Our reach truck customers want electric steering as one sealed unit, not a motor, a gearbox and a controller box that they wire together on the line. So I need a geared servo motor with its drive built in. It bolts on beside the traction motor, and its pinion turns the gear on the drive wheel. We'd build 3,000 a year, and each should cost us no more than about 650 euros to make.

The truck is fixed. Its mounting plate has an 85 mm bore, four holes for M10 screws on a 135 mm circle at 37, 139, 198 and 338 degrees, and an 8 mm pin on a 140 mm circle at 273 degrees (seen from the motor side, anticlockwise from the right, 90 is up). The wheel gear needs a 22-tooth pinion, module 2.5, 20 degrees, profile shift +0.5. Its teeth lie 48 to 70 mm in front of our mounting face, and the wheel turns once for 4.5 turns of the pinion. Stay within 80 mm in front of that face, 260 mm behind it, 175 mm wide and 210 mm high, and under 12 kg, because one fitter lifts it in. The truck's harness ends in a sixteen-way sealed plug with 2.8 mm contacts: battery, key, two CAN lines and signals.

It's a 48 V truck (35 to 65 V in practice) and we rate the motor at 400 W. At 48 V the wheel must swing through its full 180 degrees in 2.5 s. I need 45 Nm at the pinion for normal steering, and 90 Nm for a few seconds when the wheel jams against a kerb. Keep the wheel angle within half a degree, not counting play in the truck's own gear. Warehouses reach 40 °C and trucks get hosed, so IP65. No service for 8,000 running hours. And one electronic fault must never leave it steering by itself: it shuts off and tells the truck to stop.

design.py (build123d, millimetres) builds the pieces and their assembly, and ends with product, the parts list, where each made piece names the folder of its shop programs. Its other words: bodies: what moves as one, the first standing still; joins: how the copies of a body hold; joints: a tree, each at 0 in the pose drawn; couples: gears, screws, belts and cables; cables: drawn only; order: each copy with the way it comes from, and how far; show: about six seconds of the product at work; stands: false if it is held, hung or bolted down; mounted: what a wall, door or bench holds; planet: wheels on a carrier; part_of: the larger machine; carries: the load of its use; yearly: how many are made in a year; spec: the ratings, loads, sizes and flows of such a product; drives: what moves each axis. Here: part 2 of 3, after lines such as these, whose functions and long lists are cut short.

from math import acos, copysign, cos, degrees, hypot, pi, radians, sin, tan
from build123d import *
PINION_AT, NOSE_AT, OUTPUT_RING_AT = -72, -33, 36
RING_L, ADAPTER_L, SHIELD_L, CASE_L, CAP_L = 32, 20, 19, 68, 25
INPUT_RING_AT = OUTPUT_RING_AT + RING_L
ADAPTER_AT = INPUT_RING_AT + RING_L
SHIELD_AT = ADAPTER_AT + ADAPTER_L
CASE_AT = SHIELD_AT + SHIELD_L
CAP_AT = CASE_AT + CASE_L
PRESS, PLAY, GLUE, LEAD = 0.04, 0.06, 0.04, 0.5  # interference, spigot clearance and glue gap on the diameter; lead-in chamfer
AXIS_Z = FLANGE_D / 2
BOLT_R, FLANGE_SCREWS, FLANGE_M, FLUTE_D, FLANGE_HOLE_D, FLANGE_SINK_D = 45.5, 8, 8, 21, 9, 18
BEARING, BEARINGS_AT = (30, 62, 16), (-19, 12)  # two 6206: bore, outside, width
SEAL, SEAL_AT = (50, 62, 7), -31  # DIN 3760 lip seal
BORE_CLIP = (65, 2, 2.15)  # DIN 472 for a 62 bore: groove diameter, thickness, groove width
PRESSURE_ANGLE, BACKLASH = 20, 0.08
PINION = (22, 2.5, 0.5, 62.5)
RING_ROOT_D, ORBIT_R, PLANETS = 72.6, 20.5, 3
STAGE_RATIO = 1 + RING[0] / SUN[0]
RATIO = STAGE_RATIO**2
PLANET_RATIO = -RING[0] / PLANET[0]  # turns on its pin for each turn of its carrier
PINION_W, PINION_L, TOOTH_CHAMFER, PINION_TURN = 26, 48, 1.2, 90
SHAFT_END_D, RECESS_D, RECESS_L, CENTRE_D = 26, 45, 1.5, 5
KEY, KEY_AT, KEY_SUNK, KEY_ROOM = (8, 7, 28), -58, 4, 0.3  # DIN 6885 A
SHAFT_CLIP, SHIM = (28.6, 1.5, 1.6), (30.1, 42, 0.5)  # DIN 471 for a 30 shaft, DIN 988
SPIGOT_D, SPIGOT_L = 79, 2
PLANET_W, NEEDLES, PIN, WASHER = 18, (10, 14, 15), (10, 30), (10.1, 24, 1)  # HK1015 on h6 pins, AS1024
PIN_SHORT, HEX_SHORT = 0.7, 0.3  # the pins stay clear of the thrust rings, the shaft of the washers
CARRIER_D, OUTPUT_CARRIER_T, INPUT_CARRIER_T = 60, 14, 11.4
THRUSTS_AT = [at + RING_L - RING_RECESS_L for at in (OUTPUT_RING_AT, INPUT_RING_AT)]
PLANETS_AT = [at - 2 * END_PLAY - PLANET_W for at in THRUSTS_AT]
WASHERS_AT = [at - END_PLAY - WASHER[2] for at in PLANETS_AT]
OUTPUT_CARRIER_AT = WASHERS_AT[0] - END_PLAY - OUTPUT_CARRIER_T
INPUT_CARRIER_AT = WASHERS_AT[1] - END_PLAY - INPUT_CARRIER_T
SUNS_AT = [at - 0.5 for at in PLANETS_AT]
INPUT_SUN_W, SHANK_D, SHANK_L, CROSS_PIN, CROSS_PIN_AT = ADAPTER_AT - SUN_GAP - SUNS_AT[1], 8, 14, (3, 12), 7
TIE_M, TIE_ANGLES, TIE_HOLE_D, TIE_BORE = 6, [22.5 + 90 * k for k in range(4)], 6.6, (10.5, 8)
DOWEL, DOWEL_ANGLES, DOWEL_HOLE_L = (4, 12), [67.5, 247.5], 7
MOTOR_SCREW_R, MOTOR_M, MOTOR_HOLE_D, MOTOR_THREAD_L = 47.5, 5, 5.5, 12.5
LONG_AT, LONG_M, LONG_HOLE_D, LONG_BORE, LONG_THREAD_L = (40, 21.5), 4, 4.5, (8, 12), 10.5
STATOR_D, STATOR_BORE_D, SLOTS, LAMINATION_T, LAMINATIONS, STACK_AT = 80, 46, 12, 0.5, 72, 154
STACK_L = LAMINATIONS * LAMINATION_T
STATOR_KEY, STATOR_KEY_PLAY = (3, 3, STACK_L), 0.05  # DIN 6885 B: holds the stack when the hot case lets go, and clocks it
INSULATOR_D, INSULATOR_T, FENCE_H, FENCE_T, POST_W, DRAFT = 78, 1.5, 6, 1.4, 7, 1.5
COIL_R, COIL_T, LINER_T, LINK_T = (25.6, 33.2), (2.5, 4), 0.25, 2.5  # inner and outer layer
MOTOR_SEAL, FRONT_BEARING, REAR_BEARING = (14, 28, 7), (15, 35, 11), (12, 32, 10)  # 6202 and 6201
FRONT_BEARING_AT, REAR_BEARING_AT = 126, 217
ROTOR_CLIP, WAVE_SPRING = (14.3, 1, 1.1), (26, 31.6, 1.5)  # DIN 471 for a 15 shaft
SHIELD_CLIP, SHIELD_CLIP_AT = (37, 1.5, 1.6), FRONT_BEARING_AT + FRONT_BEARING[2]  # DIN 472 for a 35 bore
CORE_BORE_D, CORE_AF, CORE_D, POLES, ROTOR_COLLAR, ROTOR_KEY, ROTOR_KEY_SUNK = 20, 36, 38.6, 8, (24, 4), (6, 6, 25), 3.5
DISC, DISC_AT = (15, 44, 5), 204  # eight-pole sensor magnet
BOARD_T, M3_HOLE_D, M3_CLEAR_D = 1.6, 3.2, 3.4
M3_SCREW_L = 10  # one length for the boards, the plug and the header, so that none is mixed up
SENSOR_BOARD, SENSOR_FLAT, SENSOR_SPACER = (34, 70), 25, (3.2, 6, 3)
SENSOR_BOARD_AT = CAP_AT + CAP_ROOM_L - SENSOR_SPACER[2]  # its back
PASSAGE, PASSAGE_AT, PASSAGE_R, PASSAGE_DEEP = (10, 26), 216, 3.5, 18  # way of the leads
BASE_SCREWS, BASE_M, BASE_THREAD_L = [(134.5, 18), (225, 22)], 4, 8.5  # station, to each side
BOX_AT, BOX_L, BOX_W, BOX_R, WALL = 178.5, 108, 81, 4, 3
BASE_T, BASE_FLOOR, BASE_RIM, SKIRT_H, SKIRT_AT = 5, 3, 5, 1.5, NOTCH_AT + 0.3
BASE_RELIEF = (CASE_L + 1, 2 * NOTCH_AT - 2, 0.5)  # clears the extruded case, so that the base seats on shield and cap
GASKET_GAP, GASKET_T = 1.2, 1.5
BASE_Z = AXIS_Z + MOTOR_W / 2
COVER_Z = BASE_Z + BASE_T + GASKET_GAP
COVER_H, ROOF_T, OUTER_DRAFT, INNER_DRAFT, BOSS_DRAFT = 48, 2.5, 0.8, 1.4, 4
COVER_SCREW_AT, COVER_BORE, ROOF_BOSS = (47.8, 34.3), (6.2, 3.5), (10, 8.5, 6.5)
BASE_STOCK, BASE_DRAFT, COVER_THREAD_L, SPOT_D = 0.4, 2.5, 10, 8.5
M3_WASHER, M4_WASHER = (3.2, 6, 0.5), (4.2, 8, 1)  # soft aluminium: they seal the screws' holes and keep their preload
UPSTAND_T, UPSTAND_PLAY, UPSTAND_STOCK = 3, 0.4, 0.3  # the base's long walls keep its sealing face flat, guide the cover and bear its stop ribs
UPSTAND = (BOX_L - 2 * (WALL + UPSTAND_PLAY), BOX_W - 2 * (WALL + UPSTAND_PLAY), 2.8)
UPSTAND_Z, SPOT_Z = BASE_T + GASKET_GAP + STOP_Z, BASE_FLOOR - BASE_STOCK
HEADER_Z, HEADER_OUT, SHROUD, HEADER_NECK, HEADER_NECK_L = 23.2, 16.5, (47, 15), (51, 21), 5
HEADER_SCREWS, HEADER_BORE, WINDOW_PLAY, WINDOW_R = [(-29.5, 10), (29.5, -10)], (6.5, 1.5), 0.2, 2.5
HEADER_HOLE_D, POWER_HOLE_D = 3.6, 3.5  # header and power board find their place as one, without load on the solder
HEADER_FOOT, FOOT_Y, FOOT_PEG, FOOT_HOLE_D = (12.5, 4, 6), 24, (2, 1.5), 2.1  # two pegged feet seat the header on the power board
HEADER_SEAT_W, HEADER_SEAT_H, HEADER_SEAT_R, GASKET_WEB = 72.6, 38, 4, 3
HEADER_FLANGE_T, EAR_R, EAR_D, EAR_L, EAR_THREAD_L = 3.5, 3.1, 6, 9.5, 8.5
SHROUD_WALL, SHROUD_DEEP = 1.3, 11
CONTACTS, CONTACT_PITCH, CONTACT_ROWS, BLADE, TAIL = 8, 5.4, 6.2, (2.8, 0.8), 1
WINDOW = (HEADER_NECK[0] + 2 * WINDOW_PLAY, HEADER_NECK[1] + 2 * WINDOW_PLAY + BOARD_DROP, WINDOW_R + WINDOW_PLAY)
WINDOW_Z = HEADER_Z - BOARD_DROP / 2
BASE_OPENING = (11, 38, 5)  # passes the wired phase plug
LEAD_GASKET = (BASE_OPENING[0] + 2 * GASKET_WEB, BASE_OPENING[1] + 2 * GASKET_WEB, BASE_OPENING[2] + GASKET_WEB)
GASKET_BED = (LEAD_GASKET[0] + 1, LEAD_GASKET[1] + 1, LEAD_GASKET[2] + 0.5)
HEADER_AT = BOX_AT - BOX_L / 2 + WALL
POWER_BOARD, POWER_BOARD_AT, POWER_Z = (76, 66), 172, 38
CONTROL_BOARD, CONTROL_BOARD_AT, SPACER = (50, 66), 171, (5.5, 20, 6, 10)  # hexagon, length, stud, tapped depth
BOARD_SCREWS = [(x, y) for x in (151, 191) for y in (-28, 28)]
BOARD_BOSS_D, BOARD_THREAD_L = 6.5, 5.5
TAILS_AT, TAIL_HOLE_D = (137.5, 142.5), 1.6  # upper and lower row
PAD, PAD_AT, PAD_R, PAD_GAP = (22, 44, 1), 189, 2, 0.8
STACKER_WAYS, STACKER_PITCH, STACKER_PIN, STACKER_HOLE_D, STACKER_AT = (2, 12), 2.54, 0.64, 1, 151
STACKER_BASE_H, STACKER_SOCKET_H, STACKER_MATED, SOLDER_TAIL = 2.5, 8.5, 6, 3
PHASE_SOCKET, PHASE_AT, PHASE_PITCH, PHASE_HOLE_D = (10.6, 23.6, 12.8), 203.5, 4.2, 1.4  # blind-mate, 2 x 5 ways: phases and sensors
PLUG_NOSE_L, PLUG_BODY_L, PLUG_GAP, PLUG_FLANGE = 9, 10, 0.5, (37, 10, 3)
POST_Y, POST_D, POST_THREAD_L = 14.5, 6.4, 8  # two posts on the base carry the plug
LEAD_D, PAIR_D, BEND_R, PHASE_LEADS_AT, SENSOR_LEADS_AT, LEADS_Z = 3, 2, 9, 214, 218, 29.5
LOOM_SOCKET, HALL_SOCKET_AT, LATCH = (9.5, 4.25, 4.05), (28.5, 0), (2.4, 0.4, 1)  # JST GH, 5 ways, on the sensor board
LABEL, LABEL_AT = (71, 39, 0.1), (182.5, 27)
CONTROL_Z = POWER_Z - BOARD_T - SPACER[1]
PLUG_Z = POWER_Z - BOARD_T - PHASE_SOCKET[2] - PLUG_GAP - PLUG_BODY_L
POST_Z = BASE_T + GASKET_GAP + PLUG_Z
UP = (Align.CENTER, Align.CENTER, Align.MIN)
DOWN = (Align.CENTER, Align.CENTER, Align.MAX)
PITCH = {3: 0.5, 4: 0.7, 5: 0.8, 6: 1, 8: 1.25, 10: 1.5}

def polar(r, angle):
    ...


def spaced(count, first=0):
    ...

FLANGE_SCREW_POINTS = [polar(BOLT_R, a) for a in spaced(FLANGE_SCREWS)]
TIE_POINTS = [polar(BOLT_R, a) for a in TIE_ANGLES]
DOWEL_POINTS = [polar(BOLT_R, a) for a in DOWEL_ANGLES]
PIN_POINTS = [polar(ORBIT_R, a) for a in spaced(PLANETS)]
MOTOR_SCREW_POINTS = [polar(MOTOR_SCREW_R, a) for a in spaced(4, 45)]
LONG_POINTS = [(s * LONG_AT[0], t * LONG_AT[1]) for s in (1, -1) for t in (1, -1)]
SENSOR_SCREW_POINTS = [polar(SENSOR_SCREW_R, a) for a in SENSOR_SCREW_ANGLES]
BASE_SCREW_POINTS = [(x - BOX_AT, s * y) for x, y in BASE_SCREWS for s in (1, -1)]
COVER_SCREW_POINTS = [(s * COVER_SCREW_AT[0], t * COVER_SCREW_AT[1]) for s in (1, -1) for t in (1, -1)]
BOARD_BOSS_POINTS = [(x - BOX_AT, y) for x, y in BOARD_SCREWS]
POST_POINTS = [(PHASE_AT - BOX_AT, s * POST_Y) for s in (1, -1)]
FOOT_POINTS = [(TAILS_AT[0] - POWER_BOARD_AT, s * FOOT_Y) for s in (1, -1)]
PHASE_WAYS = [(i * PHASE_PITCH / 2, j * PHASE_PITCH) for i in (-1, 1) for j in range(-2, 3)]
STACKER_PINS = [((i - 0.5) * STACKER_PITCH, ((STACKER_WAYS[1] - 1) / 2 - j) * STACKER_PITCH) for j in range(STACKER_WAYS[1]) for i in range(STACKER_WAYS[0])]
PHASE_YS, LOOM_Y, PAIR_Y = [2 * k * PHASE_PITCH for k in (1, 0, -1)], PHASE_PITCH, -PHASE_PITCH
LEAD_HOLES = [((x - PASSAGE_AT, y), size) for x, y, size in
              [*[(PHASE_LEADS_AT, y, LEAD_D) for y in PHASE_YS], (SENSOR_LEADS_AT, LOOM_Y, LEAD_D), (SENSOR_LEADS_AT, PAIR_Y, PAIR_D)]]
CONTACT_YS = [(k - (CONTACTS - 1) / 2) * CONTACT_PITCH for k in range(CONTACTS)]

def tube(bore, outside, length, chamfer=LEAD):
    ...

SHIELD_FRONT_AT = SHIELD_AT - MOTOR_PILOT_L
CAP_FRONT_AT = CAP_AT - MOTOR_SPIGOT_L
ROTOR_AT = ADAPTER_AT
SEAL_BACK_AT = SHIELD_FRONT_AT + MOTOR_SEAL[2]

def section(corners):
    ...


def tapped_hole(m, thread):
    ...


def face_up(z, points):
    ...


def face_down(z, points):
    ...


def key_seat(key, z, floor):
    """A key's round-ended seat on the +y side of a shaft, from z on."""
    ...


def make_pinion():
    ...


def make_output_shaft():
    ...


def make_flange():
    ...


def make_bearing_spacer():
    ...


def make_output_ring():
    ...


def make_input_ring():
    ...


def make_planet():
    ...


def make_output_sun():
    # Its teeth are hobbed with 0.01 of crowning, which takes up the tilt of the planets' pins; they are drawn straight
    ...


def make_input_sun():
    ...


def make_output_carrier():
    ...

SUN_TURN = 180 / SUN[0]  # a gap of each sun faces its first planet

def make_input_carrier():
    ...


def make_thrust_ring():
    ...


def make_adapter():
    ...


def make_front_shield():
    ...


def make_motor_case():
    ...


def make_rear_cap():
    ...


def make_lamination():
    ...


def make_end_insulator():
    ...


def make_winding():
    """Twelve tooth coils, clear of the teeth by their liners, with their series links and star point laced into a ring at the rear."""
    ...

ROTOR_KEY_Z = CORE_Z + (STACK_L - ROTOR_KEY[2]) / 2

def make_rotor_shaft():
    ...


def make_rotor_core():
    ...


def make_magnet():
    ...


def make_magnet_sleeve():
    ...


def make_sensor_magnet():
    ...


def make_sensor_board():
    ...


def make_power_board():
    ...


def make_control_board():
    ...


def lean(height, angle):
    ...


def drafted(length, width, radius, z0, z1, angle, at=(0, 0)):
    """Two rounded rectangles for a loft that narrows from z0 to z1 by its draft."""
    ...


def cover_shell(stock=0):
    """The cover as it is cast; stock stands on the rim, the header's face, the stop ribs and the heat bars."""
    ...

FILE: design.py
def make_controller_cover():
    shell, board_screw = cover_shell(), tapped_hole(3, BOARD_THREAD_L)
    front = Plane((-BOX_L / 2, 0, HEADER_Z), x_dir=(0, -1, 0), z_dir=(-1, 0, 0))
    with BuildPart() as cover:
        add(shell)
        with BuildSketch():  # the header's flat seat inside the front wall
            with Locations((WALL - BOX_L / 2 + HEADER_SEAT_R, 0)):
                SlotOverall(HEADER_SEAT_W, 2 * HEADER_SEAT_R, rotation=90)
        extrude(amount=HEADER_SEAT_H, mode=Mode.SUBTRACT)
        with BuildSketch(front):
            with Locations((0, WINDOW_Z - HEADER_Z)):
                RectangleRounded(*WINDOW)
        extrude(amount=-WALL - 1, mode=Mode.SUBTRACT)
        with Locations(*[front * Pos(-y, z) for y, z in HEADER_SCREWS]):
            CounterBoreHole(HEADER_HOLE_D / 2, HEADER_BORE[0] / 2, HEADER_BORE[1], WALL + 1)
        with Locations(*face_up(COVER_H, COVER_SCREW_POINTS)):
            CounterBoreHole(M3_CLEAR_D / 2, COVER_BORE[0] / 2, COVER_BORE[1], ROOF_BOSS[2])
        with Locations(*face_down(POWER_Z, BOARD_BOSS_POINTS)):
            add(board_screw, mode=Mode.SUBTRACT)
    return cover.part


def base_casting():
    """The base as it is cast; stock stands in the channel that straddles the motor, on the sealing face, and on and round the upstands."""
    rim, top, foot = BASE_T + BASE_STOCK, UPSTAND_Z + BASE_STOCK, BASE_FLOOR - 1
    grown, boss_r, wall_t = lean(top - foot, BASE_DRAFT), UPSTAND[2] + UPSTAND_STOCK, UPSTAND_T + UPSTAND_STOCK
    with BuildPart() as tray:
        with BuildSketch(Plane.XY.offset(rim)):
            RectangleRounded(BOX_L - 2 * BASE_RIM, BOX_W - 2 * BASE_RIM, 3)
        extrude(amount=BASE_FLOOR - rim, taper=2 * BOSS_DRAFT)
        fillet(tray.faces().sort_by(Axis.Z)[0].edges(), 0.6)
    with BuildPart() as base:
        with BuildSketch(Plane.XY.offset(rim)):
            RectangleRounded(BOX_L, BOX_W, BOX_R)
        extrude(amount=-rim - SKIRT_H, taper=2)
        add(tray.part, mode=Mode.SUBTRACT)
        with Locations((0, 0, -BASE_STOCK)):
            Box(BOX_L + 2, 2 * (SKIRT_AT - BASE_STOCK), BASE_T, align=DOWN, mode=Mode.SUBTRACT)
        with Locations((CASE_AT + CASE_L / 2 - BOX_AT, 0, BASE_RELIEF[2])):
            Box(*BASE_RELIEF[:2], BASE_T, align=DOWN, mode=Mode.SUBTRACT)
        for side in (1, -1):  # upstands and their bosses
            middle = (0, side * (UPSTAND[1] / 2 + UPSTAND_STOCK - wall_t / 2))
            loft(drafted(2 * COVER_SCREW_AT[0], wall_t + 2 * grown, 1, foot, top, BASE_DRAFT, middle), ruled=True)
        with Locations(*face_up(foot, COVER_SCREW_POINTS)):
            Cone(boss_r + grown + 0.1, boss_r + 0.1, top - foot, align=UP)
        fillet([e for e in base.edges().filter_by(Axis.X) if round(e.center().Z, 2) in (BASE_FLOOR, rim) and abs(e.center().Y) < BOX_W / 2 - 1], 0.8)
        with Locations(*face_up(foot, POST_POINTS)):  # the plug's posts
            Cone(POST_D / 2 + lean(POST_Z - foot, BASE_DRAFT), POST_D / 2, POST_Z - foot, align=UP)
        fillet([e for e in base.edges(Select.NEW) if abs(e.center().Z - BASE_FLOOR) < 0.01], 1)
    return base.part


def make_controller_base():
    casting, cover_screw, plug_screw = base_casting(), tapped_hole(3, COVER_THREAD_L), tapped_hole(3, POST_THREAD_L)
    with BuildPart() as milled:  # the sealing face, and the upstands' tops and outsides
        with BuildSketch(Plane.XY.offset(BASE_T)):
            RectangleRounded(*UPSTAND)
        extrude(amount=UPSTAND_Z - BASE_T)
        chamfer(milled.faces().sort_by(Axis.Z)[-1].edges(), LEAD)
        with Locations((0, 0, BASE_T)):
            Box(BOX_L + 2, BOX_W + 2, 2 * BASE_T, align=DOWN)
        with Locations(*POST_POINTS):
            Cylinder(POST_D, POST_Z + 1, align=UP)
    with BuildPart() as base:
        add(casting)
        add(milled.part, mode=Mode.INTERSECT)
        Box(BOX_L + 2, 2 * SKIRT_AT, BASE_T, align=DOWN, mode=Mode.SUBTRACT)
        with BuildSketch():  # way of the plug and bed of the leads' gasket
            with Locations((PASSAGE_AT - BOX_AT, 0)):
                RectangleRounded(*GASKET_BED)
        extrude(amount=GASKET_GAP, mode=Mode.SUBTRACT)
        with BuildSketch():
            with Locations((PASSAGE_AT - BOX_AT, 0)):
                RectangleRounded(*BASE_OPENING)
        extrude(amount=BASE_FLOOR, mode=Mode.SUBTRACT)
        with Locations(*face_up(BASE_FLOOR, BASE_SCREW_POINTS)):
            CounterBoreHole(LONG_HOLE_D / 2, SPOT_D / 2, BASE_FLOOR - SPOT_Z)
        with Locations(*face_up(UPSTAND_Z, COVER_SCREW_POINTS)):
            add(cover_screw, mode=Mode.SUBTRACT)
        with Locations(*face_up(POST_Z, POST_POINTS)):
            add(plug_screw, mode=Mode.SUBTRACT)
    return base.part


# Flat gaskets, drawn at their free thickness: outside and opening as (length, width, corner radius)
COVER_GASKET = ((BOX_L + 0.2, BOX_W + 0.2, BOX_R), (BOX_L - 2 * WALL, BOX_W - 2 * WALL, WALL))
HEADER_GASKET = ((HEADER_NECK[0] + 2 * GASKET_WEB + 0.2, HEADER_NECK[1] + 2 * GASKET_WEB + 0.2, WINDOW_R + GASKET_WEB + 0.1), (*HEADER_NECK, WINDOW_R))


def frame(sizes):
    with BuildSketch() as sketch:
        RectangleRounded(*sizes[0])
        RectangleRounded(*sizes[1], mode=Mode.SUBTRACT)
    return sketch.sketch


def make_cover_gasket():
    with BuildPart() as gasket:
        extrude(frame(COVER_GASKET), amount=GASKET_T)
    return gasket.part


def header_gasket_outline():
    """An ear goes round each of the header's screws."""
    rim = frame(HEADER_GASKET)
    with BuildSketch() as outline:
        add(rim)
        with Locations(*HEADER_SCREWS):
            Circle(EAR_R)
            Circle(M3_HOLE_D / 2, mode=Mode.SUBTRACT)
    return outline.sketch


def make_header_gasket():
    with BuildPart() as gasket:
        extrude(header_gasket_outline(), amount=GASKET_T)
    return gasket.part


def make_lead_gasket():
    """Also the grommet that grips each lead and keeps it off the metal edges."""
    with BuildPart() as gasket:
        with BuildSketch():
            RectangleRounded(*LEAD_GASKET)
            for point, size in LEAD_HOLES:
                with Locations(point):
                    Circle(size / 2, mode=Mode.SUBTRACT)
        extrude(amount=GASKET_T)
    return gasket.part


def make_thermal_pad():
    with BuildPart() as pad:
        with BuildSketch():
            RectangleRounded(*PAD[:2], PAD_R)
        extrude(amount=PAD[2])
    return pad.part


# ---- Bought pieces
HEADER_LUGS = [(-15, 16.5, -1), (-15, -5.5, -1), (-12.5, 18, 1), (-12.5, -3, 1)]  # latches and keys of the plug: x, y, side


def make_header():
    """Sixteen-way housing. x = 0 is the inside of the cover's front wall."""
    with BuildPart() as header:
        with BuildSketch(Plane.YZ.offset(-HEADER_OUT)):
            RectangleRounded(*SHROUD, 1)
        extrude(amount=HEADER_OUT)
        with BuildSketch(Plane.YZ.offset(-HEADER_NECK_L)):
            RectangleRounded(*HEADER_NECK, WINDOW_R)
        extrude(amount=HEADER_NECK_L + GASKET_GAP)
        with BuildSketch(Plane.YZ.offset(GASKET_GAP)):
            RectangleRounded(2 * (abs(HEADER_SCREWS[0][0]) + EAR_R), HEADER_GASKET[0][1], 3)
        extrude(amount=HEADER_FLANGE_T)
        with BuildSketch(Plane.YZ.offset(GASKET_GAP)):
            with Locations(*HEADER_SCREWS):
                Circle(EAR_D / 2)
        extrude(amount=EAR_L)
        with BuildSketch(Plane.YZ):  # stops beside the gasket
            with Locations(*[(y + copysign(1, y), -z / 3) for y, z in HEADER_SCREWS]):
                Rectangle(2, SHROUD[1])
        extrude(amount=GASKET_GAP)
        with Locations(*[(GASKET_GAP, y, POWER_Z - BOARD_T - HEADER_Z) for _, y in FOOT_POINTS]):
            Box(HEADER_FOOT[0] - GASKET_GAP, *HEADER_FOOT[1:], align=(Align.MIN, Align.CENTER, Align.MAX))
            with Locations((TAILS_AT[0] - HEADER_AT - GASKET_GAP, 0)):
                Cone(FOOT_PEG[0] / 2, FOOT_PEG[0] / 2 - 0.1, FOOT_PEG[1], align=UP)
        with Locations(*[(x, y, side * SHROUD[1] / 2) for x, y, side in HEADER_LUGS]):
            Box(3, 4, 3.6)
        with BuildSketch(Plane.YZ.offset(-HEADER_OUT)):
            RectangleRounded(SHROUD[0] - 2 * SHROUD_WALL, SHROUD[1] - 2 * SHROUD_WALL, 0.5)
        extrude(amount=SHROUD_DEEP, mode=Mode.SUBTRACT)
        with BuildSketch(Plane.YZ):
            with GridLocations(CONTACT_PITCH, CONTACT_ROWS, CONTACTS, 2):
                Rectangle(*BLADE)
        extrude(amount=HEADER_OUT, both=True, mode=Mode.SUBTRACT)
        with BuildSketch(Plane.YZ.offset(GASKET_GAP)):
            with Locations(*HEADER_SCREWS):
                Circle(3 / 2)
        extrude(amount=EAR_THREAD_L, mode=Mode.SUBTRACT)
    return header.part


def contact(row):
    """A flat blade with its tail bent up into the power board; row 0 is the upper one."""
    z, x = CONTACT_ROWS / 2 - row * CONTACT_ROWS, TAILS_AT[row] - HEADER_AT
    with BuildPart() as blade:
        with Locations((1.5 - HEADER_OUT, 0, z)):
            Box(HEADER_OUT - 1.5 + x + TAIL / 2, *BLADE, align=(Align.MIN, Align.CENTER, Align.CENTER))
        with Locations((x, 0, z)):
            Box(TAIL, TAIL, POWER_Z + 1.5 - HEADER_Z - z, align=UP)
    return blade.part


def make_upper_contact():
    return contact(0)


def make_lower_contact():
    return contact(1)


def ring(bore, outside, width, chamfer=0):
    with BuildPart() as part:
        revolve(section(tube(bore, outside, width, chamfer)))
    return part.part


def race(bore, outside):
    """Pitch diameter and ball diameter of a deep groove bearing."""
    return (bore + outside) / 2, 0.3 * (outside - bore)


def inner_ring(bore, outside, width):
    """With its balls."""
    pitch, ball = race(bore, outside)
    with BuildPart() as part:
        revolve(section(tube(bore, pitch - 0.6 * ball, width, 0.5)))
        with Locations((0, 0, width / 2)):
            with PolarLocations(pitch / 2, round(1.85 * pitch / ball), 10):
                Sphere(ball / 2)
    return part.part


def outer_ring(bore, outside, width):
    """With its raceway and its two seals."""
    pitch, ball = race(bore, outside)
    shoulder, lip = pitch + 0.6 * ball, pitch - 0.6 * ball + 0.4
    seal = [(shoulder, 0), (shoulder, 0.5), (lip, 0.5), (lip, 1.2), (shoulder, 1.2)]
    with BuildPart() as part:
        revolve(section([(outside, 0, 0.6), (outside, width, 0.6), *[(d, width - z) for d, z in seal], *seal[::-1]]))
        with Locations((0, 0, width / 2)):
            Torus(pitch / 2, ball / 2 + 0.02, mode=Mode.SUBTRACT)
    return part.part


def small_bearing(bore, outside, width):
    """Inner ring with its raceway, and outer ring with its seals and the row of balls."""
    split, ball = bore + 0.32 * (outside - bore), race(bore, outside)[1]
    row_r = (split + ball) / 2 - 0.6
    with BuildPart() as inner:
        revolve(section(tube(bore, split, width)))
        with Locations((0, 0, width / 2)):
            Torus(row_r, ball / 2 + 0.02, mode=Mode.SUBTRACT)
    with BuildPart() as outer:
        revolve(section(tube(split + 0.4, outside, width)))
        with Locations((0, 0, width / 2)):
            Torus(row_r, ball / 2)
    return inner.part, outer.part


def lip_seal(bore, outside, width):
    """Its back is at z = 0; its open side, toward +z, faces the grease."""
    with BuildPart() as seal:
        revolve(section([(outside, 0, LEAD), (outside, width, LEAD), (outside - 3, width), (outside - 3, 1.5), (bore + 4, 1.5), (bore + 4, width - 1),
                         (bore + 1.5, width - 1), (bore, width - 2.5), (bore, width - 3), (bore + 1.5, width - 4.5), (bore + 1.5, 0)]))
    return seal.part


def circlip(bore, outside, thickness):
    with BuildPart() as clip:
        Cylinder(outside / 2, thickness, align=UP)
        Hole(bore / 2)
        Box(outside, bore / 8, thickness, align=(Align.MIN, Align.CENTER, Align.MIN), mode=Mode.SUBTRACT)
    return clip.part


def make_wave_spring():
    """Three waves of 0.3 strip, drawn 0.3 higher than its room; free, it is 3 high"""
    bore, outside, room = WAVE_SPRING
    rims = [Edge.make_spline([(*polar(d / 2, a), room * sin(radians(1.5 * a)) ** 2) for a in spaced(24)], periodic=True) for d in (bore, outside)]
    with BuildPart() as spring:
        add(Solid.extrude(Face.make_surface_from_curves(*rims), (0, 0, 0.3)))
    return spring.part


def key(width, height, length):
    with BuildPart() as part:
        extrude(key_seat((width, height, length), 0, 0), amount=height)
    return part.part


def pin(d, length):
    with BuildPart() as part:
        revolve(section([(d, 0, d / 10), (d, length, d / 10), (0, length), (0, 0)]))
    return part.part


CAP_HEAD = {3: (5.5, 2.5), 4: (7, 3), 5: (8.5, 4), 6: (10, 5)}  # head diameter, key


def cap_screw(m, length):
    head, across = CAP_HEAD[m]
    with BuildPart() as screw:
        revolve(section([(m, -length, m / 10), (m, 0), (head, 0), (head, m, m / 12), (0, m), (0, -length)]))
        with BuildSketch(Plane.XY.offset(m)):
            RegularPolygon(across / 2, 6, major_radius=False)
        extrude(amount=-0.55 * m, mode=Mode.SUBTRACT)
    return screw.part


def countersunk_screw(m, length, across):
    with BuildPart() as screw:
        revolve(section([(m, -length, m / 10), (m, -0.62 * m), (2.24 * m, 0), (m, 0), (0, -0.3 * m), (0, -length)]))
        with BuildSketch():
            RegularPolygon(across / 2, 6, major_radius=False)
        extrude(amount=-0.44 * m, mode=Mode.SUBTRACT)
    return screw.part


def button_screw(m, length, across):
    rim, crown = (0.95 * m, m / 12), (0.4 * m, 0.55 * m)
    with BuildPart() as screw:
        with BuildSketch(Plane.XZ):
            with BuildLine():
                Polyline(crown, (0, crown[1]), (0, -length), (0.4 * m, -length), (m / 2, m / 10 - length), (m / 2, 0), (rim[0], 0), rim)
                RadiusArc(rim, crown, -1.1 * m)
            make_face()
        revolve()
        with BuildSketch(Plane.XY.offset(crown[1])):
            RegularPolygon(across / 2, 6, major_radius=False)
        extrude(amount=-0.35 * m, mode=Mode.SUBTRACT)
    return screw.part


def make_board_spacer():
    across, length, stud, tapped = SPACER
    with BuildPart() as spacer:
        with BuildSketch():
            RegularPolygon(across / 2, 6, major_radius=False)
        extrude(amount=length)
        Cylinder(3 / 2, stud, align=DOWN)
        with Locations((0, 0, length)):
            Hole(3 / 2, tapped)
    return spacer.part


def socket(length, width, height):
    """A keyed socket, open toward +z."""
    with BuildPart() as part:
        Box(length, width, height, align=UP)
        with Locations((0, 0, height / 4)):
            Box(length - 1.2, width - 1.2, height, align=UP, mode=Mode.SUBTRACT)
            with Locations((length / 2 - 0.6, width / 2 - 0.6)):
                Box(1.2, 1.2, 0.75 * height, align=UP)
    return part.part


def plug_nose(length, width, z0, z1, lead):
    """The keyed and chamfered part of a plug that enters a socket of that outside size."""
    with BuildPart() as part:
        with Locations((0, 0, z0)):
            Box(length - 1.3, width - 1.3, z1 - z0, align=UP)
            chamfer(part.faces().sort_by(Axis.Z)[0].edges(), lead)
            with Locations((length / 2 - 0.6, width / 2 - 0.6)):
                Box(1.3, 1.3, z1 - z0, align=UP, mode=Mode.SUBTRACT)
    return part.part


def block(length, width, height):
    with BuildPart() as part:
        Box(length, width, height, align=UP)
    return part.part


LATCH_Z = LOOM_SOCKET[2] - LATCH[2]  # where the plug's barb catches in the socket's window


def make_loom_socket():
    body = socket(*LOOM_SOCKET)
    with BuildPart() as part:
        add(body)
        with Locations((0, LOOM_SOCKET[1] / 2, LATCH_Z)):
            Box(LATCH[0] + 0.2, 2, LATCH[2] + 0.2, align=DOWN, mode=Mode.SUBTRACT)
    return part.part


def make_loom_plug():
    length, width, height = LOOM_SOCKET
    nose, wall = plug_nose(length, width, height / 4, height, LEAD), width / 2 - 0.65
    with BuildPart() as part:
        add(nose)
        with Locations((0, 0, height)):
            Box(length, width, height / 2, align=UP)
        with BuildSketch(Plane.YZ):  # the latch's arm is drawn as one with the body
            Polygon((wall, LATCH_Z - LATCH[2]), (wall + LATCH[1], LATCH_Z - 0.05), (wall, LATCH_Z - 0.05), align=None)
        extrude(amount=LATCH[0] / 2, both=True)
    return part.part


def make_phase_socket():
    body = socket(*PHASE_SOCKET)
    with BuildPart() as part:
        add(body)
        with Locations(*PHASE_WAYS):
            Box(0.95, 0.95, SOLDER_TAIL, align=DOWN)
    return part.part


def make_phase_plug():
    """z = 0 is the power board, as for its socket."""
    length, width, height = PHASE_SOCKET
    shoulder = height + PLUG_GAP
    nose = plug_nose(length, width, shoulder - PLUG_NOSE_L, shoulder, 1)
    with BuildPart() as part:
        add(nose)
        with Locations((0, 0, shoulder)):
            Box(PLUG_FLANGE[1], width - 1, PLUG_BODY_L, align=UP)
        with BuildSketch(Plane.XY.offset(shoulder + PLUG_BODY_L)):  # the flange's two floating bushes are drawn as one with it
            SlotOverall(*PLUG_FLANGE[:2], rotation=90)
            with Locations((0, POST_Y), (0, -POST_Y)):
                Circle(M3_HOLE_D / 2, mode=Mode.SUBTRACT)
        extrude(amount=-PLUG_FLANGE[2])
    return part.part


STACKER = tuple(ways * STACKER_PITCH for ways in STACKER_WAYS)


def make_board_header():
    """Long square pins in two plastic bars; z = 0 is the power board."""
    top = SPACER[1] - STACKER_SOCKET_H
    with BuildPart() as part:
        with Locations((0, 0, 0), (0, 0, top - STACKER_BASE_H - LEAD)):
            Box(*STACKER, STACKER_BASE_H, align=UP)
        with Locations(*face_up(-SOLDER_TAIL, STACKER_PINS)):
            Box(STACKER_PIN, STACKER_PIN, SOLDER_TAIL + top + STACKER_MATED, align=UP)
    return part.part


def make_board_socket():
    """z = 0 is the back of the control board."""
    with BuildPart() as part:
        Box(*STACKER, STACKER_SOCKET_H, align=UP)
        with Locations(*face_up(STACKER_SOCKET_H, STACKER_PINS)):
            Box(STACKER_PIN, STACKER_PIN, STACKER_MATED + 1, align=DOWN, mode=Mode.SUBTRACT)
        with Locations(*STACKER_PINS):
            Box(STACKER_PIN, STACKER_PIN / 2, SOLDER_TAIL, align=DOWN)
    return part.part


def make_label():
    with BuildPart() as label:
        with BuildSketch():
            RectangleRounded(*LABEL[:2], 3)
        extrude(amount=LABEL[2])
    return label.part


# ---- Places
def on_axis(station, point=(0, 0), turn=0):
    return Location(Plane((station, 0, AXIS_Z), x_dir=(0, 1, 0), z_dir=(1, 0, 0))) * Pos(*point) * Rot(0, 0, turn)


def facing_front(station, point=(0, 0)):
    return on_axis(station, point) * Rot(0, 180, 0)


def hanging(x, y, z):
    """Turned over, at height z above the cover's rim."""
    return Location((x, y, COVER_Z + z), (180, 0, 0))


def on_sensor_board(point, size):
    """A socket that lies on the sensor board and opens upward."""
    return on_axis(SENSOR_BOARD_AT - BOARD_T - size[1] / 2, (point[0], point[1] - size[2] / 2)) * Rot(-90, 0, 0)


STAGE_PLACES = [(stage, point, angle) for stage in (0, 1) for point, angle in zip(PIN_POINTS, spaced(PLANETS))]
SHAFT_TURN = PINION_TURN - 90
COIL_END_AT = STACK_AT + STACK_L + INSULATOR_T + COIL_T[0] + LINK_T
THERMISTOR, THERMISTOR_POINT = (3, 3, 2), (PAIR_Y, LEADS_Z)
COVER_SEAT_Z = COVER_Z + COVER_H - COVER_BORE[1]
HEADER_PLACE = Location((HEADER_AT, 0, COVER_Z + HEADER_Z))

if __name__ == "__main__":
    planet, lamination, insulator, magnet = make_planet(), make_lamination(), make_end_insulator(), make_magnet()
    thrust_ring, spacer, upper, lower = make_thrust_ring(), make_board_spacer(), make_upper_contact(), make_lower_contact()
    front, rear = small_bearing(*FRONT_BEARING), small_bearing(*REAR_BEARING)
    assembly = Compound(children=[
        on_axis(NOSE_AT) * make_flange(),  # Flange-1
        on_axis(PINION_AT, turn=PINION_TURN) * make_pinion(),  # Pinion-1
        on_axis(PINION_AT, turn=SHAFT_TURN) * make_output_shaft(),  # Output shaft-1
        on_axis(KEY_AT, turn=SHAFT_TURN) * Pos(0, SHAFT_END_D / 2 - KEY_SUNK) * key(*KEY),  # Pinion key-1
        on_axis(SEAL_AT) * lip_seal(*SEAL),  # Output seal-1
        *[on_axis(at) * inner_ring(*BEARING) for at in BEARINGS_AT],  # Output bearing inner
        *[on_axis(at) * outer_ring(*BEARING) for at in BEARINGS_AT],  # Output bearing outer
        on_axis(BEARINGS_AT[0] + BEARING[2]) * make_bearing_spacer(),  # Bearing spacer-1
        on_axis(BEARINGS_AT[0] - BORE_CLIP[1]) * circlip(54, BORE_CLIP[0], BORE_CLIP[1]),  # Bore circlip-1
        on_axis(BEARINGS_AT[0] - SHIM[2]) * ring(*SHIM),  # Shim-1
        on_axis(BEARINGS_AT[0] - SHIM[2] - SHAFT_CLIP[1]) * circlip(SHAFT_CLIP[0], 36, SHAFT_CLIP[1]),  # Shaft circlip-1
        on_axis(OUTPUT_CARRIER_AT) * make_output_carrier(),  # Output carrier-1
        on_axis(INPUT_CARRIER_AT) * make_input_carrier(),  # Input carrier-1
        on_axis(SUNS_AT[0], turn=SUN_TURN) * make_output_sun(),  # Output sun-1
        on_axis(SUNS_AT[1], turn=SUN_TURN) * make_input_sun(),  # Input sun-1
        *[on_axis(PLANETS_AT[s], p, a * (1 + PLANET_RATIO)) * planet for s, p, a in STAGE_PLACES],  # Planet

        *[on_axis(PLANETS_AT[s] + (PLANET_W - NEEDLES[2]) / 2, p) * ring(NEEDLES[0] + 0.03, *NEEDLES[1:]) for s, p, _ in STAGE_PLACES],  # Needle bearing
        *[on_axis(THRUSTS_AT[s] - PIN_SHORT - PIN[1], p) * pin(*PIN) for s, p, _ in STAGE_PLACES],  # Planet pin
        *[on_axis(WASHERS_AT[s], p) * ring(*WASHER) for s, p, _ in STAGE_PLACES],  # Planet washer
        *[on_axis(at) * thrust_ring for at in THRUSTS_AT],  # Thrust ring
        on_axis(OUTPUT_RING_AT - SPIGOT_L) * make_output_ring(),  # Output ring-1
        on_axis(INPUT_RING_AT - SPIGOT_L) * make_input_ring(),  # Input ring-1
        on_axis(ADAPTER_AT - SPIGOT_L) * make_adapter(),  # Adapter-1
        *[facing_front(0, p) * countersunk_screw(FLANGE_M, 50, 5) for p in FLANGE_SCREW_POINTS],  # Flange screw
        *[on_axis(SHIELD_AT - TIE_BORE[1], p) * cap_screw(TIE_M, 55) for p in TIE_POINTS],  # Gearbox screw
        *[on_axis(at - DOWEL[1] / 2, p) * pin(*DOWEL) for at in (INPUT_RING_AT, ADAPTER_AT) for p in DOWEL_POINTS],  # Dowel
        on_axis(SHIELD_FRONT_AT) * make_front_shield(),  # Front shield-1
        on_axis(CASE_AT) * make_motor_case(),  # Motor case-1
        on_axis(CAP_FRONT_AT) * make_rear_cap(),  # Rear cap-1
        *[on_axis(CASE_AT, p) * cap_screw(MOTOR_M, 30) for p in MOTOR_SCREW_POINTS],  # Motor screw
        *[on_axis(CAP_AT + CAP_L - LONG_BORE[1], p) * cap_screw(LONG_M, 90) for p in LONG_POINTS],  # Tie screw
        *[on_axis(STACK_AT + k * LAMINATION_T) * lamination for k in range(LAMINATIONS)],  # Lamination
        on_axis(STACK_AT, (STATOR_D / 2, 0)) * block(*STATOR_KEY),  # Stator key-1
        facing_front(STACK_AT) * insulator,  # End insulator-1
        on_axis(STACK_AT + STACK_L) * insulator,  # End insulator-2
        on_axis(STACK_AT + STACK_L / 2) * make_winding(),  # Winding-1
        on_axis(COIL_END_AT, THERMISTOR_POINT) * block(*THERMISTOR),  # Thermistor-1
        on_axis(ROTOR_AT, turn=SUN_TURN) * make_rotor_shaft(),  # Rotor shaft-1
        on_axis(ROTOR_AT + ROTOR_KEY_Z, turn=SUN_TURN) * Pos(0, CORE_BORE_D / 2 - ROTOR_KEY_SUNK) * key(*ROTOR_KEY),  # Rotor key-1
        on_axis(ROTOR_AT + CROSS_PIN_AT, turn=SUN_TURN) * Rot(90, 0, 0) * Pos(0, 0, -CROSS_PIN[1] / 2) * ring(1.8, *CROSS_PIN, 0.2),  # Sun pin-1
        on_axis(STACK_AT, turn=SUN_TURN + 90) * make_rotor_core(),  # Rotor core-1
        *[on_axis(STACK_AT, turn=a) * magnet for a in spaced(POLES, SUN_TURN)],  # Magnet
        on_axis(STACK_AT) * make_magnet_sleeve(),  # Magnet sleeve-1
        facing_front(SEAL_BACK_AT) * lip_seal(*MOTOR_SEAL),  # Motor seal-1
        on_axis(FRONT_BEARING_AT) * front[0],  # Front bearing inner-1
        on_axis(FRONT_BEARING_AT) * front[1],  # Front bearing outer-1
        on_axis(FRONT_BEARING_AT - ROTOR_CLIP[1]) * circlip(ROTOR_CLIP[0], 19, ROTOR_CLIP[1]),  # Rotor circlip-1
        on_axis(SHIELD_CLIP_AT) * circlip(30.5, *SHIELD_CLIP[:2]),  # Shield circlip-1
        on_axis(REAR_BEARING_AT) * rear[0],  # Rear bearing inner-1
        on_axis(REAR_BEARING_AT) * rear[1],  # Rear bearing outer-1
        on_axis(REAR_BEARING_AT + REAR_BEARING[2]) * make_wave_spring(),  # Wave spring-1
        on_axis(DISC_AT, turn=SUN_TURN) * make_sensor_magnet(),  # Sensor magnet-1
        facing_front(SENSOR_BOARD_AT) * make_sensor_board(),  # Sensor board-1
        *[on_axis(SENSOR_BOARD_AT, p) * ring(*SENSOR_SPACER) for p in SENSOR_SCREW_POINTS],  # Sensor spacer
        *[facing_front(SENSOR_BOARD_AT - BOARD_T, p) * cap_screw(3, M3_SCREW_L) for p in SENSOR_SCREW_POINTS],  # Sensor screw
        on_sensor_board(HALL_SOCKET_AT, LOOM_SOCKET) * make_loom_socket(),  # Loom socket-1
        on_sensor_board(HALL_SOCKET_AT, LOOM_SOCKET) * make_loom_plug(),  # Loom plug-1
        Location((PASSAGE_AT, 0, BASE_Z)) * make_lead_gasket(),  # Lead gasket-1
        Location((BOX_AT, 0, BASE_Z)) * make_controller_base(),  # Controller base-1
        *[Location((BOX_AT + x, y, BASE_Z + SPOT_Z)) * ring(*M4_WASHER) for x, y in BASE_SCREW_POINTS],  # Base sealing washer
        *[Location((BOX_AT + x, y, BASE_Z + SPOT_Z + M4_WASHER[2])) * cap_screw(BASE_M, 10) for x, y in BASE_SCREW_POINTS],  # Base screw
        Location((BOX_AT, 0, BASE_Z + BASE_T)) * make_cover_gasket(),  # Cover gasket-1
        Location((BOX_AT, 0, COVER_Z)) * make_controller_cover(),  # Controller cover-1
        *[Location((BOX_AT + x, y, COVER_SEAT_Z)) * ring(*M3_WASHER) for x, y in COVER_SCREW_POINTS],  # Cover sealing washer
        *[Location((BOX_AT + x, y, COVER_SEAT_Z + M3_WASHER[2])) * cap_screw(3, 45) for x, y in COVER_SCREW_POINTS],  # Cover screw
        HEADER_PLACE * make_header(),  # Header-1
        *[HEADER_PLACE * Pos(0, y) * upper for y in CONTACT_YS],  # Upper contact
        *[HEADER_PLACE * Pos(0, y) * lower for y in CONTACT_YS],  # Lower contact
        HEADER_PLACE * Location(Plane.YZ.offset(GASKET_GAP - GASKET_T)) * make_header_gasket(),  # Header gasket-1
        *[HEADER_PLACE * Location((HEADER_BORE[1] - WALL, y, z), (0, -90, 0)) * button_screw(3, M3_SCREW_L, 2) for y, z in HEADER_SCREWS],  # Header screw
        Location((PAD_AT, 0, COVER_Z + POWER_Z)) * make_thermal_pad(),  # Thermal pad-1
        hanging(POWER_BOARD_AT, 0, POWER_Z) * make_power_board(),  # Power board-1
        *[hanging(x, y, POWER_Z - BOARD_T) * spacer for x, y in BOARD_SCREWS],  # Board spacer
        hanging(STACKER_AT, 0, POWER_Z - BOARD_T) * make_board_header(),  # Board header-1
        Location((STACKER_AT, 0, COVER_Z + CONTROL_Z)) * make_board_socket(),  # Board socket-1
        hanging(PHASE_AT, 0, POWER_Z - BOARD_T) * make_phase_socket(),  # Phase socket-1
        hanging(PHASE_AT, 0, POWER_Z - BOARD_T) * make_phase_plug(),  # Phase plug-1
        *[Location((BOX_AT + x, y, BASE_Z + POST_Z + PLUG_FLANGE[2])) * cap_screw(3, M3_SCREW_L) for x, y in POST_POINTS],  # Plug screw
        hanging(CONTROL_BOARD_AT, 0, CONTROL_Z) * make_control_board(),  # Control board-1
        *[hanging(x, y, CONTROL_Z - BOARD_T) * cap_screw(3, M3_SCREW_L) for x, y in BOARD_SCREWS],  # Board screw
        Location((LABEL_AT[0], lean(LABEL_AT[1], OUTER_DRAFT) - BOX_W / 2, COVER_Z + LABEL_AT[1]), (90 - OUTER_DRAFT, 0, 0)) * make_label(),  # Label-1
    ])


def copies(name, count, first=1):
    return [f"{name}-{k}" for k in range(first, first + count)]


def made(folder, material, finish):
    return {"folder": folder, "material": material, "finish": finish}


def bought(name, finish, material=None, grams=None, **more):
    return {"bought": name, "finish": finish, **({"material": material, "grams": grams} if material else {}), **more}


def thread(male, m, start, end):
    return {"male": male, "d": m, "pitch": PITCH[m], "from": list(start), "to": list(end)}


def put(names, way=None, travel=None, **more):
    return {"put": [names] if isinstance(names, str) else names, **({"from": list(way), "travel": travel} if way else {}), **more}


def hinge(name, on, moves, station, point=(0, 0)):
    return {"name": name, "type": "hinge", "on": on, "moves": moves, "at": [station, point[0], AXIS_Z + point[1]], "axis": [1, 0, 0]}


def lead(d, finish, *points):
    """A cable through (station, y, height above the axis, direction)."""
    return {"d": d, "finish": finish, "through": [["frame", [x, y, AXIS_Z + z], list(way)] for x, y, z, way in points]}


FRONT, REAR, ABOVE, BELOW = (-1, 0, 0), (1, 0, 0), (0, 0, 1), (0, 0, -1)
GEAR_STEEL, TOUGH_STEEL, ALLOY = "case-hardening steel 16MnCr5", "alloy steel 42CrMo4", "aluminium 6061-T6"
KEY_SIDE = (0, *polar(1, SUN_TURN + 90))
RIM = COVER_Z - AXIS_Z
SENSOR_PLUG_AT = SENSOR_BOARD_AT - BOARD_T - LOOM_SOCKET[1] / 2
MOTOR_NM, MOTOR_RPM, EFFICIENCY = 1.27, 3000, 0.92
MOTOR_NM_PER_A, LIMIT_A = 0.169, 12.8  # the current limit holds a blocked wheel to the peak torque that gears and bearings are sized for
RATED_NM, PEAK_NM = (int(torque * RATIO * EFFICIENCY) for torque in (MOTOR_NM, MOTOR_NM_PER_A * LIMIT_A))
PINION_PITCH_R = PINION[0] * PINION[1] / 2
TOOTH_FORCE = round(1000 * PEAK_NM / PINION_PITCH_R / cos(radians(PRESSURE_ANGLE)))


def into_plug(station, y, row):
    """From the grommet in an S-bend up into the plug's front (-1) or rear (1) row."""
    end, top = PHASE_AT + row * PHASE_PITCH / 2, RIM + PLUG_Z
    angle = acos(1 - (station - end) / 2 / BEND_R)
    rise = BEND_R * sin(angle)
    return [(station, y, top - 2 * rise, ABOVE), ((station + end) / 2, y, top - rise, (-sin(angle), 0, cos(angle))), (end, y, top, ABOVE)]


def winding_lead(size, finish, start, station, y, row):
    """From the winding's end, over the sensor board and up through the cap's passage."""
    return lead(size, finish, (start, y, LEADS_Z, REAR), (station - BEND_R, y, LEADS_Z, REAR), (station, y, LEADS_Z + BEND_R, ABOVE), *into_plug(station, y, row))


def loom():
    """From the sensor board round the magnet, behind the phase leads and up through the cap's passage."""
    return lead(LEAD_D, "grey rubber", (SENSOR_PLUG_AT, HALL_SOCKET_AT[0], LOOM_SOCKET[2], ABOVE), (SENSOR_PLUG_AT, 20, 24, (0, -0.75, 0.65)),
                (215, 8.5, 31, (0.55, -0.65, 0.55)), (SENSOR_LEADS_AT, LOOM_Y, 43, ABOVE), *into_plug(SENSOR_LEADS_AT, LOOM_Y, 1))


product = {
    "name": "Steering actuator with integrated drive, 48 V 400 W",
    "yearly": 3000,
    "pieces": {
        "Flange": made("flange", ALLOY, "aluminium"),
        "Pinion": made("pinion", GEAR_STEEL, "steel"),
        "Output shaft": made("output_shaft", TOUGH_STEEL, "steel"),
        "Bearing spacer": made("bearing_spacer", "steel C45", "steel"),
        "Output carrier": made("output_carrier", TOUGH_STEEL, "steel"),
        "Input carrier": made("input_carrier", TOUGH_STEEL, "steel"),
        "Output sun": made("output_sun", GEAR_STEEL, "steel"),
        "Input sun": made("input_sun", GEAR_STEEL, "steel"),
        "Planet": made("planet", GEAR_STEEL, "steel"),
        "Thrust ring": made("thrust_ring", "spring steel", "steel"),
        "Output ring": made("output_ring", TOUGH_STEEL, "blackened steel"),
        "Input ring": made("input_ring", TOUGH_STEEL, "blackened steel"),
        "Adapter": made("adapter", ALLOY, "aluminium"),
        "Front shield": made("front_shield", ALLOY, "aluminium"),
        "Motor case": made("motor_case", "aluminium 6063-T6", "black anodised"),
        "Rear cap": made("rear_cap", ALLOY, "aluminium"),
        "Lamination": made("lamination", "electrical steel M400-50A", "steel"),
        "End insulator": made("end_insulator", "PBT-GF30 V0", "#e6e0cc plastic"),
        "Rotor shaft": made("rotor_shaft", "steel C45", "steel"),
        "Rotor core": made("rotor_core", "free-cutting steel 11SMnPb30", "steel"),
        "Magnet sleeve": made("magnet_sleeve", "stainless steel 304", "stainless steel"),
        "Controller base": made("controller_base", "aluminium A380", "cast aluminium"),
        "Controller cover": made("controller_cover", "aluminium A380", "cast aluminium"),
        "Cover gasket": made("cover_gasket", "rubber NBR", "black rubber"),
        "Header gasket": made("header_gasket", "rubber NBR", "black rubber"),
        "Lead gasket": made("lead_gasket", "rubber NBR", "black rubber"),
        "Thermal pad": made("thermal_pad", "silicone", "#7fa3c4 plastic"),
        "Power board": made("power_board", "FR4", "green plastic"),
        "Control board": made("control_board", "FR4", "green plastic"),
        "Sensor board": made("sensor_board", "FR4", "green plastic"),
        "Output bearing inner": bought("ball bearing 6206-2RS, 30 x 62 x 16", "steel", "bearing steel 100Cr6", 95),
        "Output bearing outer": bought("ball bearing 6206-2RS, 30 x 62 x 16", "steel", "bearing steel 100Cr6", 105),
        "Front bearing inner": {"bought": "BEARING 6202"},
        "Front bearing outer": {"bought": "BEARING 6202"},
        "Rear bearing inner": {"bought": "BEARING 6201"},
        "Rear bearing outer": {"bought": "BEARING 6201"},
        "Needle bearing": bought("needle bearing HK1015, 10 x 14 x 15", "steel", "bearing steel 100Cr6", 6),
        "Planet pin": bought("hardened and ground pin 10h6 x 30", "steel", "bearing steel 100Cr6", 18),
        "Planet washer": bought("hardened thrust washer AS1024, 10 x 24 x 1", "steel", "spring steel", 3),
        "Output seal": bought("shaft seal DIN 3760 A 50 x 62 x 7 NBR", "black rubber", "rubber NBR", 12),
        "Motor seal": bought("shaft seal DIN 3760 A 14 x 28 x 7 NBR", "black rubber", "rubber NBR", 4),
        "Bore circlip": bought("circlip DIN 472 62 x 2", "blackened steel", "spring steel", 12, flexible=True),
        "Shield circlip": bought("circlip DIN 472 35 x 1.5", "blackened steel", "spring steel", 3.5, flexible=True),
        "Shaft circlip": bought("circlip DIN 471 30 x 1.5", "blackened steel", "spring steel", 3.5, flexible=True),
        "Rotor circlip": bought("circlip DIN 471 15 x 1", "blackened steel", "spring steel", 0.7, flexible=True),
        "Shim": bought("shim washer DIN 988 30 x 42 x 0.5", "steel", "spring steel", 2.7),
        "Wave spring": bought("bearing preload wave spring washer 26 x 31.6, free height 3, 70 N at 1.5", "blackened steel", "spring steel", 0.6, flexible=True),
        "Pinion key": bought("parallel key DIN 6885 A 8 x 7 x 28", "steel", "steel C45", 11),
        "Rotor key": bought("parallel key DIN 6885 A 6 x 6 x 25", "steel", "steel C45", 7),
        "Stator key": bought("parallel key DIN 6885 B 3 x 3 x 36", "steel", "steel C45", 2.5),
        "Sun pin": bought("spring pin ISO 8752 3 x 12", "blackened steel", "spring steel", 0.5),
        "Dowel": {"bought": "ISO2338 4x12"},
        "Flange screw": bought("ISO10642 M8x50", "blackened steel"),
        "Gearbox screw": bought("ISO4762 M6x55", "blackened steel"),
        "Motor screw": bought("ISO4762 M5x30", "blackened steel"),
        "Tie screw": bought("ISO4762 M4x90", "zinc steel"),
        "Sensor screw": bought("ISO4762 M3x10", "zinc steel"),
        "Base screw": bought("ISO4762 M4x10", "zinc steel"),
        "Cover screw": bought("ISO4762 M3x45", "zinc steel"),
        "Header screw": bought("ISO7380 M3x10", "zinc steel"),
        "Plug screw": bought("ISO4762 M3x10", "zinc steel"),
        "Board screw": bought("ISO4762 M3x10", "zinc steel"),
        "Cover sealing washer": bought("aluminium sealing washer 3.2 x 6 x 0.5", "aluminium", "aluminium 1050-H14", 0.03),
        "Base sealing washer": bought("aluminium sealing washer DIN 7603 A 4.2 x 8 x 1", "aluminium", "aluminium 1050-H14", 0.1),
        "Sensor spacer": bought("nylon spacer 3.2 x 6 x 3", "white plastic", "PA6", 0.1),
        "Board spacer": bought("hexagon standoff M3 x 20, male-female, tapped 10 deep", "brass", "brass C360", 4.3,
                               threads=[thread(True, 3, (0, 0, 0), (0, 0, -SPACER[2])), thread(False, 3, (0, 0, SPACER[1]), (0, 0, SPACER[1] - SPACER[3]))]),
        # Only the wire is bought: it is needle-wound here and varnished; its turns and the paper slot liners are not drawn
        "Winding": bought("enamelled copper winding wire 1.12 mm class H: motor winding of 12 coils x 14 turns in star, 48 V 400 W", "copper", "copper", 160),
        "Magnet": bought("loaf magnet NdFeB N42SH 12 x 4 x 36", "nickel", "neodymium", 12),
        "Sensor magnet": bought("ring magnet, bonded ferrite, 8 poles on its face, D-bore, 15 x 44 x 5", "#3a3a3c plastic", "ferrite", 24),
        "Thermistor": bought("NTC thermistor 10 k with leads", "blue plastic", "epoxy", 0.2),
        "Header": bought("sealed header 16-way, 2.8 mm blades, 20 A a contact", "black plastic", "PBT-GF30", 22,
                         threads=[thread(False, 3, (GASKET_GAP, y, z), (GASKET_GAP + EAR_THREAD_L, y, z)) for y, z in HEADER_SCREWS]),
        "Upper contact": bought("sealed header 16-way, 2.8 mm blades, 20 A a contact", "copper", "brass C260", 0.6),
        "Lower contact": bought("sealed header 16-way, 2.8 mm blades, 20 A a contact", "copper", "brass C260", 0.7),
        "Board header": bought("stacking pin header 2 x 12, 2.54 mm, 3 A a pin", "black plastic", "PBT-GF30", 2.6),
        "Board socket": bought("socket strip 2 x 12, 2.54 mm, 8.5 high", "black plastic", "PBT-GF30", 1.9),
        "Phase socket": bought("keyed blind-mate board socket 2 x 5, 4.2 mm, 13 A a contact", "white plastic", "PA6", 4),
        "Phase plug": bought("keyed blind-mate crimp plug 2 x 5, 4.2 mm, 13 A a contact, on floating bushes", "white plastic", "PA6", 6),
        "Loom socket": bought("latching socket JST SM05B-GHS-TB", "white plastic", "PA6", 0.3),
        "Loom plug": bought("latching plug JST GHR-05V-S", "white plastic", "PA6", 0.2),
        "Label": bought("self-adhesive polyester label 71 x 39", "white plastic", "PET", 0.4),
    },
    "bodies": {
        "frame": ["Flange-1"],
        "output": ["Pinion-1", "Output shaft-1", "Pinion key-1", *copies("Output bearing inner", 2), "Shim-1", "Shaft circlip-1", "Output carrier-1",
                   *copies("Planet pin", 3), *copies("Planet washer", 3)],
        "input carrier": ["Input carrier-1", "Output sun-1", *copies("Planet pin", 3, 4), *copies("Planet washer", 3, 4)],
        **{f"planet {k}": [f"Planet-{k}", f"Needle bearing-{k}"] for k in range(1, 7)},
        "rotor": ["Rotor shaft-1", "Input sun-1", "Sun pin-1", "Rotor key-1", "Rotor core-1", *copies("Magnet", POLES), "Magnet sleeve-1",
                  "Front bearing inner-1", "Rear bearing inner-1", "Rotor circlip-1", "Sensor magnet-1"],
    },
    # The housings' faces are closed with flange sealant, and every screw in metal takes thread locker; neither is drawn
    "joins": [
        ["Pinion-1", "Output shaft-1", "press"], ["Output carrier-1", "Output shaft-1", "press"], ["Output sun-1", "Input carrier-1", "press"],
        *[[f"Output bearing inner-{k}", "Output shaft-1", "press"] for k in (1, 2)],
        # Lip seals are drawn at their bore's size, without the rubber's oversize, and circlips without their lugs
        ["Output seal-1", "Flange-1", "press"], ["Bore circlip-1", "Flange-1", "snap"], ["Shaft circlip-1", "Output shaft-1", "snap"],
        *[[f"Planet pin-{k}", "Output carrier-1" if k <= PLANETS else "Input carrier-1", "press"] for k in range(1, 7)],
        *[[f"Needle bearing-{k}", f"Planet-{k}", "press"] for k in range(1, 7)],
        # The dowels are only tapped in (m6 in H7); their blind holes keep them
        *[[f"Dowel-{k}", "Output ring-1" if k <= 2 else "Adapter-1", "press"] for k in range(1, 5)],
        ["Input sun-1", "Rotor shaft-1", "glue"], ["Sun pin-1", "Rotor shaft-1", "press"], ["Rotor core-1", "Rotor shaft-1", "press"],
        *[[m, "Rotor core-1", "glue"] for m in copies("Magnet", POLES)], *[["Magnet sleeve-1", m, "glue"] for m in copies("Magnet", POLES)],
        ["Front bearing inner-1", "Rotor shaft-1", "press"], ["Rear bearing inner-1", "Rotor shaft-1", "press"],
        ["Rotor circlip-1", "Rotor shaft-1", "snap"], ["Sensor magnet-1", "Rotor shaft-1", "glue"],
        ["Shield circlip-1", "Front shield-1", "snap"], ["Motor seal-1", "Front shield-1", "press"],
        # The sheets are varnished into one stack, which is shrunk in as a whole
        *[[sheet, "Motor case-1", "press"] for sheet in copies("Lamination", LAMINATIONS)],
        *[["Winding-1", end, "tie"] for end in copies("End insulator", 2)], ["Thermistor-1", "Winding-1", "glue"],
        ["Loom socket-1", "Sensor board-1", "solder"], ["Loom plug-1", "Loom socket-1", "snap"],
        ["Phase socket-1", "Power board-1", "solder"], ["Board header-1", "Power board-1", "solder"], ["Board socket-1", "Control board-1", "solder"],
        *[[c, "Power board-1", "solder"] for c in copies("Upper contact", CONTACTS) + copies("Lower contact", CONTACTS)],
        ["Thermal pad-1", "Controller cover-1", "glue"], ["Label-1", "Controller cover-1", "glue"],
    ],
    "joints": [
        hinge("steer", "frame", "output", 0),
        hinge("input carrier", "frame", "input carrier", INPUT_CARRIER_AT + INPUT_CARRIER_T / 2),
        hinge("rotor", "frame", "rotor", STACK_AT),
        *[hinge(f"planet {k}", ("output", "input carrier")[s], f"planet {k}", PLANETS_AT[s] + PLANET_W / 2, p) for k, (s, p, _) in enumerate(STAGE_PLACES, 1)],
    ],
    "couples": [
        *[{"follows": f"planet {k}", "drive": "steer", "ratio": PLANET_RATIO, "between": [f"Planet-{k}", "Output ring-1"], "planet": True} for k in (1, 2, 3)],
        {"follows": "input carrier", "drive": "steer", "ratio": STAGE_RATIO, "between": ["Output sun-1", "Planet-1"], "planet": True},
        *[{"follows": f"planet {k}", "drive": "input carrier", "ratio": PLANET_RATIO, "between": [f"Planet-{k}", "Input ring-1"], "planet": True} for k in (4, 5, 6)],
        {"follows": "rotor", "drive": "input carrier", "ratio": STAGE_RATIO, "between": ["Input sun-1", "Planet-4"], "planet": True},
    ],
    "drives": [{"joint": "steer", "by": ["Winding-1", "Magnet-1"], "rated": RATED_NM, "peak": PEAK_NM, "speed": round(6 * MOTOR_RPM / RATIO), "brake": False}],
    # Rails. Battery 48 V (35 to 65), 10 A rated and 20 A peak, fused and keyed on the truck: three header contacts a pole, soldered into the power board.
    # The bridge stops feeding back at 70 V; a 5 kW suppressor takes what is left, and holds the bus under its parts' 100 V at 20 A.
    # 12 V 0.3 A from the power board's converter, behind a 1 A fuse, for the gate drivers; 5 V 0.2 A from a second converter, for CAN, amplifiers and Halls;
    # 3.3 V 0.1 A on the control board. The truck's command sensors have their own 5 V 30 mA, current-limited and behind a diode; their inputs are clamped.
    # Each of the two CAN pairs has a TVS array where it enters the control board.
    # Motor: six MOSFETs on the power board, through the phase plug and three 1.5 mm2 silicone leads; 7.5 A rms rated, limited to 12.8 A rms for seconds.
    # Hall switches (sensor board, five-core loom) and thermistor (twin lead): phase plug, power board, board header, control board. There is no brake or fan.
    # Stop: the second processor shuts the gate drivers down, and either processor opens the safety output to the truck: 48 V 0.4 A, two switches in series,
    # current-limited, with a freewheel diode and read back by both. The key input switches the 12 V off.
    "cables": [*[winding_lead(LEAD_D, f"{colour} rubber", COIL_END_AT, PHASE_LEADS_AT, y, -1) for y, colour in zip(PHASE_YS, ("red", "yellow", "blue"))],
               loom(), winding_lead(PAIR_D, "white rubber", COIL_END_AT + THERMISTOR[2], SENSOR_LEADS_AT, PAIR_Y, 1)],
    "order": [
        {"group": "stator", "steps": [
            put("Lamination-1"), *[put(sheet, REAR, 5) for sheet in copies("Lamination", LAMINATIONS - 1, 2)],
            put("Stator key-1", (0, 1, 0), 10), put("End insulator-1", FRONT, 10), put("End insulator-2", REAR, 10), put("Winding-1", in_place="wound"), put("Thermistor-1", REAR, 10)]},
        {"group": "case", "steps": [put("Motor case-1"), put("@stator", REAR, 70)]},
        # A comb holds each magnet in the middle of its flat until the glue has set.
        {"group": "rotor", "steps": [
            put("Rotor shaft-1"), put("Rotor key-1", KEY_SIDE, 15), put("Rotor core-1", FRONT, 95), put(copies("Magnet", POLES), FRONT, 95),
            put("Magnet sleeve-1", FRONT, 95), put("Sensor magnet-1", REAR, 30), put(["Rear bearing inner-1", "Rear bearing outer-1"], REAR, 15)]},
        {"group": "sensor", "steps": [put("Sensor board-1"), put("Loom socket-1", FRONT, 10), put("Loom plug-1", ABOVE, 35)]},
        {"group": "cap", "steps": [
            put("Rear cap-1"), put("Wave spring-1", FRONT, 30), put(copies("Sensor spacer", 3), FRONT, 20), put("@sensor", FRONT, 20), put(copies("Sensor screw", 3), FRONT, 25)]},
        # The rotor is pressed in by its shaft's end, while a sleeve through the empty seal bore backs the front bearing's inner ring; the greased seal follows, back first.
        # The sun slides in with retaining compound and is turned until the holes meet; the pin is pressed with the shaft's end in a V-block.
        # The leads' crimped contacts pass cap and grommet singly and click into the phase plug, so that the motor is tested as a unit.
        {"group": "motor", "steps": [
            put("Front shield-1"), put(["Front bearing inner-1", "Front bearing outer-1"], REAR, 20), put("Shield circlip-1", REAR, 10), put("@rotor", REAR, 50),
            put("Rotor circlip-1", FRONT, 30), put("Motor seal-1", FRONT, 28), put("Input sun-1", FRONT, 20), put("Sun pin-1", KEY_SIDE, 70),
            put("@case", REAR, 95), put("@cap", REAR, 30), put(copies("Tie screw", 4), REAR, 105)]},
        *[{"group": f"planet {k}", "steps": [put(f"Planet-{k}"), put(f"Needle bearing-{k}", REAR, 20)]} for k in range(1, 7)],
